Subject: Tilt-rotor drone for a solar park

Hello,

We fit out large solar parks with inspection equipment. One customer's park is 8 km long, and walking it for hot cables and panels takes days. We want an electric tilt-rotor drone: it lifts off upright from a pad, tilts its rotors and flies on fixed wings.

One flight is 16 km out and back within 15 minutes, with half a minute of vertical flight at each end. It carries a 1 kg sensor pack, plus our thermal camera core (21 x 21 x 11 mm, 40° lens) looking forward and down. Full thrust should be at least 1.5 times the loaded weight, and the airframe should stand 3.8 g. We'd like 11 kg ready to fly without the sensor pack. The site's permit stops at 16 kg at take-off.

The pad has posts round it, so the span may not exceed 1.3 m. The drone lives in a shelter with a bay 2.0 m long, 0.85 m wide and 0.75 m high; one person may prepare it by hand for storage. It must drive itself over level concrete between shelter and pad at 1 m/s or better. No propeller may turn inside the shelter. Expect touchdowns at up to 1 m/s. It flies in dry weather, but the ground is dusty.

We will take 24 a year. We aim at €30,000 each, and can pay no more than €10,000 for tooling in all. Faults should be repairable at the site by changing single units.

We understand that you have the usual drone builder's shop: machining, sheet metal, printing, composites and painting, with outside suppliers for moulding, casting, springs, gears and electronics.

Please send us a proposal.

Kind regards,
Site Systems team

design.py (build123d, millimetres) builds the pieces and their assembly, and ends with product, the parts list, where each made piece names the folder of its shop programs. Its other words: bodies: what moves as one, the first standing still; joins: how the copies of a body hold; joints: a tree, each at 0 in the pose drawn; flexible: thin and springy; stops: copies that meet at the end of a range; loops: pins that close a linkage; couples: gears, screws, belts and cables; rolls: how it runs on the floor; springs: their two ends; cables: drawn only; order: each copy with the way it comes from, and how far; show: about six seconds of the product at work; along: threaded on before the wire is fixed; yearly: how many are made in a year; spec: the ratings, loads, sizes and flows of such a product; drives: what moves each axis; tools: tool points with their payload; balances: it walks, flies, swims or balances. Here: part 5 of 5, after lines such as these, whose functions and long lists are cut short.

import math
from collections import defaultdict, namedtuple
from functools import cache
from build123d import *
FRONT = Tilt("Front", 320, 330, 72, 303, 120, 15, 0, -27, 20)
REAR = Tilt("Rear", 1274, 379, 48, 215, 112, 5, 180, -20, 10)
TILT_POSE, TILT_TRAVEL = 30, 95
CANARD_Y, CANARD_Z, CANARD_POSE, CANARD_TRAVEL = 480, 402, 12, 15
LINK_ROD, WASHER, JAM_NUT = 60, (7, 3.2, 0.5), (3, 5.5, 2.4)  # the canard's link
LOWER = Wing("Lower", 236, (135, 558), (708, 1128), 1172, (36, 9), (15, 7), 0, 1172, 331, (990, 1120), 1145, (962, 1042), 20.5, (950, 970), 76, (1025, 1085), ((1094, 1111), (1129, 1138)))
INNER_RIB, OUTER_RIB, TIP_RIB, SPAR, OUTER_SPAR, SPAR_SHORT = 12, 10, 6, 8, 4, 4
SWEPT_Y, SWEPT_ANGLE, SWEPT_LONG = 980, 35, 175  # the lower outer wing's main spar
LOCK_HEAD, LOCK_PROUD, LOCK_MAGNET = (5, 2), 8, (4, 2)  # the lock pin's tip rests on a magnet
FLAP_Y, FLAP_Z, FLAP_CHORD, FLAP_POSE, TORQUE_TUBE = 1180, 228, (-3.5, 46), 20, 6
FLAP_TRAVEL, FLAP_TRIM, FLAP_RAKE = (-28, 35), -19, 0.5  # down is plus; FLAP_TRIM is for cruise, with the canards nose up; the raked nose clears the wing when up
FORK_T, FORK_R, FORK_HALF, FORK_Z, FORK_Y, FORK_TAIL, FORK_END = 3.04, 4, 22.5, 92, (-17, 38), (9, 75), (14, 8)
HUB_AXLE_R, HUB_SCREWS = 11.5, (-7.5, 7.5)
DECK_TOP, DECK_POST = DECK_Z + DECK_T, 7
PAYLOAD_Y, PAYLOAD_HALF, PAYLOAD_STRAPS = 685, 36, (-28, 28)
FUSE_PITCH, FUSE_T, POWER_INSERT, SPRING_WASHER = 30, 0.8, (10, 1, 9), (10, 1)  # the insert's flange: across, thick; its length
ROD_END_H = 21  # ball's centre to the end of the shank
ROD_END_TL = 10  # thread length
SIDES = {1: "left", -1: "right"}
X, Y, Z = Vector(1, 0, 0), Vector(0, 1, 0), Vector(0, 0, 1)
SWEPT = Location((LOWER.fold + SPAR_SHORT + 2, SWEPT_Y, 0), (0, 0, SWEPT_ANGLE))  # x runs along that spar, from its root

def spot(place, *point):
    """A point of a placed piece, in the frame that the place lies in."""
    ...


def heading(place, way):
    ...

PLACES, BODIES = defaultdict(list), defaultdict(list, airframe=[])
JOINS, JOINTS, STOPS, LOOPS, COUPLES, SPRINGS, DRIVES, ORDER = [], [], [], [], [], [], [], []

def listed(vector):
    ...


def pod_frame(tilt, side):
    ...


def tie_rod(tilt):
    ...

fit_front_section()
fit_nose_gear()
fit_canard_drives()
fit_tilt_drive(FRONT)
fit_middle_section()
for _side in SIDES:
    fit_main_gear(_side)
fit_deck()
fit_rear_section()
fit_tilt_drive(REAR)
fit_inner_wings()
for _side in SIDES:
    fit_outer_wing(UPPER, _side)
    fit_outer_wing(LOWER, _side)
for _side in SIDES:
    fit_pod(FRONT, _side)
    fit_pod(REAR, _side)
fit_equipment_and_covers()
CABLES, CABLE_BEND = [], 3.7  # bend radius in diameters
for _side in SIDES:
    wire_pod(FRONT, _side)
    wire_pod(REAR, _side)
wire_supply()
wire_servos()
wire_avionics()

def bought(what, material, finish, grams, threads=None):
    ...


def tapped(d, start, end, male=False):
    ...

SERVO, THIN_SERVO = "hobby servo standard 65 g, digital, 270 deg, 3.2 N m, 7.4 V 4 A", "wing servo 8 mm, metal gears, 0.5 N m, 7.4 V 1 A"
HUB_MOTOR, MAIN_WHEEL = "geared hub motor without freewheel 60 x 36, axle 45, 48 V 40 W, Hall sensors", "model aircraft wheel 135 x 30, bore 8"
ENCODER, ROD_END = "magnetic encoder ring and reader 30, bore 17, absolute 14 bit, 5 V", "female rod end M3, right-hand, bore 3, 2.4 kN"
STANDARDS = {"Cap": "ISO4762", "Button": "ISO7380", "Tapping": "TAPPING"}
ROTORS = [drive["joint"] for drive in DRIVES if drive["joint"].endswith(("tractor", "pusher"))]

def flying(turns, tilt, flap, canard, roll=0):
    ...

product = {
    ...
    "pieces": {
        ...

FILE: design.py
        "Rod end body": bought(ROD_END, "zinc steel", "zinc steel", 4.5, [tapped(3, (0, 0, -ROD_END_H), (0, 0, ROD_END_TL - ROD_END_H))]),
        "Rod end ball": bought(ROD_END, "bearing steel", "chrome", 1.5),
        "Wing servo case": bought(THIN_SERVO, "aluminium", "black anodised", 9),
        "Wing servo arm": bought(THIN_SERVO, "pom", "white plastic", 0.6),
        "Rod retainer": bought("toothed push-on washer for 2 mm wire, 6.5 across", "spring steel", "zinc steel", 0.06),
        "Encoder reader": bought(ENCODER, "circuit board", "black plastic", 3),
        "Encoder ring": bought(ENCODER, "bonded ferrite", "black plastic", 8),
        "Hub motor stator": bought(HUB_MOTOR, "copper on silicon steel", "steel", 120, [tapped(4, (x, 0, s * FORK_HALF), (x, 0, s * (FORK_HALF - 9))) for x in HUB_SCREWS for s in SIDES]),
        "Hub motor shell": bought(HUB_MOTOR, "aluminium and steel", "#3a3d42 paint", 85),
        "Nose tyre": bought("foam rubber tyre 84 x 38, bore 60", "rubber", "#2c2c2e rubber", 45),
        "Main hub": bought(MAIN_WHEEL, "PA6", "black plastic", 32),
        "Main tyre": bought(MAIN_WHEEL, "rubber", "black plastic", 70),
        "Battery": bought("lithium polymer battery pack 12S 44.4 V 8 Ah 30C with protection board, thermistor and data port", "lithium cells", "blue plastic", 1980),
        "Battery plug": bought("two-pole anti-spark plug, 150 A, 300 A peak", "PA6", "yellow plastic", 18),
        "Battery strap": {**bought("hook-and-loop strap 20 x 400", "fabric", "black fabric", 6), "flexible": True},
        "Arming socket": bought("two-pole anti-spark panel socket, 150 A, 300 A peak", "PA6", "yellow plastic", 16),
        "Arming plug": bought("two-pole anti-spark loop plug, 150 A, 300 A peak", "PA6", "red plastic", 16),
        "Pod fuse": bought("bolt-down fuse MIDI 60 A 58 V, M5", "copper", "tin", 4),
        "Board fuse": bought("bolt-down fuse MIDI 30 A 58 V, M5", "copper", "tin", 4),
        "Power insert": bought("flanged heat-set insert M5 x 9, flange 10", "brass", "brass", 1.1, [tapped(5, (0, 0, 0), (0, 0, -POWER_INSERT[2]))]),
        "Terminal screw": bought("button head screw M5 x 10 with captive conical spring washer", "steel", "zinc steel", 2.8, [tapped(5, (0, 0, 0), (0, 0, SPRING_WASHER[1] - 10), True)]),
        "Upright lug": bought("right-angle ring terminal 4 mm2, M5", "copper, tinned", "tin", 1.9),
        "Cable lug": bought("bare ring terminal 16 mm2, M5", "copper, tinned", "tin", 4.9),
        "Current sensor": bought("Hall current sensor module 300 A", "circuit board", "black plastic", 22),
        "Flight controller": bought("flight controller with two inertial units and barometer, 5 V 3 W", "aluminium", "dark grey plastic", 42),
        "Damping pad": bought("self-adhesive polyurethane foam damping pad 36 x 36 x 4", "foam", "grey rubber", 1.5),
        "Radio": bought("command and video radio with two antennas, 5 V 4 W", "aluminium", "black anodised", 38),
        "Airspeed probe": bought("pitot-static probe with digital airspeed sensor, 5 V", "aluminium", "aluminium", 14),
        "Wheel driver": bought("reversing brushless motor driver 48 V 2.5 A, Hall inputs", "circuit board", "black plastic", 12),
        "Satellite receiver": bought("satellite receiver with compass, 5 V", "ABS", "black plastic", 24),
        "Video computer": bought("video computer with heat sink, 5 V 7 W", "aluminium", "black anodised", 75),
        "Thermal camera": bought("thermal camera core 640 x 512, 40 deg lens, 5 V 1 W", "aluminium", "black anodised", 20),
        "Hole plug": bought("hole plug 20 mm, flat head 24, panel 0.8 to 3.2", "pa66", "white plastic", 1.3),
        **{f"Bearing {size} {ring} ring": {"bought": f"BEARING {size}"} for size in (6803, 6903, 686) for ring in ("outer", "inner")},
        **{name: {"bought": f"{STANDARDS[name.split()[0]]} {name.split()[2]}"} for name in PLACES if " screw " in name},
        **{name: {"bought": "ISO2338 " + name.split()[1]} for name in PLACES if name.startswith("Dowel")},
        **{f"{tilt.name} tie rod": {"bought": f"ROD M3x{tie_rod(tilt)}"} for tilt in (FRONT, REAR)},
        "Link rod": {"bought": f"ROD M3x{LINK_ROD}"}, "Washer M3": {"bought": "ISO7089 M3"}, "Lock magnet": {"bought": "MAGNET %dx%d" % LOCK_MAGNET},
        "Insert M3": {"bought": "INSERT M3x4"}, "Insert M5": {"bought": "INSERT M5x10"},
        "Nut M3": {"bought": "ISO4032 M3"}, "Lock nut M3": {"bought": "ISO10511 M3"}, "Lock nut M5": {"bought": "ISO7040 M5"},
    },
    "bodies": dict(BODIES),
    "joins": JOINS,
    "joints": JOINTS,
    "stops": STOPS,
    "loops": LOOPS,
    "couples": COUPLES,
    "springs": SPRINGS,
    "drives": DRIVES,
    "tools": [{"on": "Deck-1", "at": [0, PAYLOAD_Y, DECK_TOP], "payload_kg": 1}],
    "balances": True,
    "rolls": {"along": [0, -1, 0], "wheels": [["nose wheel", "Nose tyre-1"], ["left wheel", "Main tyre-1"], ["right wheel", "Main tyre-2"]]},

    # Lift: a front pod gives 72 N and a rear one 44 N, 1.65 times the loaded weight of 140 N. In hover they give 46 and 28 N, with the
    #   pylons' download, and every motor stays under its rated torque.
    # Rails
    #   44.4 V: battery (12S, 8 Ah, 240 A, with its own protection) > its plug > arming plug > plus bar; minus bar > current sensor > battery; 16 mm2.
    #     Full thrust draws 165 A for the seconds of a take-off, which the plugs bear; hover draws about 78 A and cruise about 20 A.
    #     Five branches of 4 mm2 leave the bars, each through its own fuse: 60 A to each pod and 30 A to the regulator board, so a short in a
    #     pod leaves the other pods and the flight controls running.
    #   7.4 V, 5 A, five times, and 5 V, 5 A, twice: seven converters on the regulator board, each behind its own 2 A fuse.
    # Loads
    #   8 propeller motors, 30 A at most: a 40 A speed controller each, in the pod, beside the capacitors of its power board. A silicone pair from
    #     the bars and a signal cable from the flight controller run through the tilt tube to each pod, with a loop at the tube's slot.
    #   10 servos (2 tilt, steering, 2 canard, 3 flap, 2 elevon): a standard one (4 A, latching JST VH) and a thin one (1 A, JST XH behind its
    #     own 2 A fuse) on each 7.4 V rail, by three-core leads; their pulses come from the flight controller by the signal cable.
    #   Hub motor and Hall sensors, 1 A: wheel driver on the spine, by a cable up the nose strut; 44.4 V behind its own 3 A fuse, and pulse, from
    #     the board's only Micro-Fit socket, which no servo's plug fits. It taxis the aircraft forward and backward; without a freewheel, the wheel always turns the motor.
    #   Flight controller: the first 5 V rail, alone. Video computer: the second, behind a 2.5 A fuse. Tilt encoders, satellite receiver, airspeed
    #     probe, radio, current sensor and the battery's data port (cell voltages, temperature): the flight controller's ports. Thermal camera:
    #     the video computer, which has its own link to the radio. There are no brakes and no fans.
    # Stop: pulling the arming plug cuts every drive; in flight the radio's cut stops the motors and leaves the avionics on.
    "cables": CABLES,
    "order": ORDER,
    "show": [
        {"move": {"roll": 150, "steering": 25, **flying(2, TILT_POSE, FLAP_POSE, CANARD_POSE)}, "seconds": 1},
        {"move": {"roll": 300, "steering": 0, **flying(6, 90, FLAP_TRAVEL[1], -8)}, "seconds": 1.5},
        {"move": {"roll": 700, **flying(12, 0, FLAP_TRIM, 10, 20)}, "seconds": 2},
        {"move": {"roll": 900, **flying(15, 0, FLAP_TRAVEL[0], CANARD_TRAVEL, -20)}, "seconds": 0.8},
        {"move": {"roll": 1000, **flying(18, TILT_POSE, FLAP_POSE, CANARD_POSE)}, "seconds": 1},
    ],
    "spec": {"grams": 11000, "volts": 44.4,
             "loads": [{"on": f"{tilt.name} motor mount-1", "newtons": thrust, "way": listed(heading(pod_frame(tilt, 1), -Y))} for tilt, thrust in ((FRONT, 72), (REAR, 44))]  # a pod's full thrust
             + [{"on": "Main axle-1", "newtons": 200, "way": listed(Z)},  # half of a 3 g landing on the main wheels
                {"on": "Nose fork-1", "newtons": 620, "way": listed(Vector(0, 0.3, 1).normalized())},  # a hard landing, which ends the nose leg's stroke, with the wheel's drag
                {"on": "Swept spar-1", "newtons": 51, "way": listed(Z), "at": listed(spot(SWEPT, SWEPT_LONG * 2 / 3, 0, LOWER.z + SPAR / 2))}]},  # an outer wing's lift at 3.8 g
}
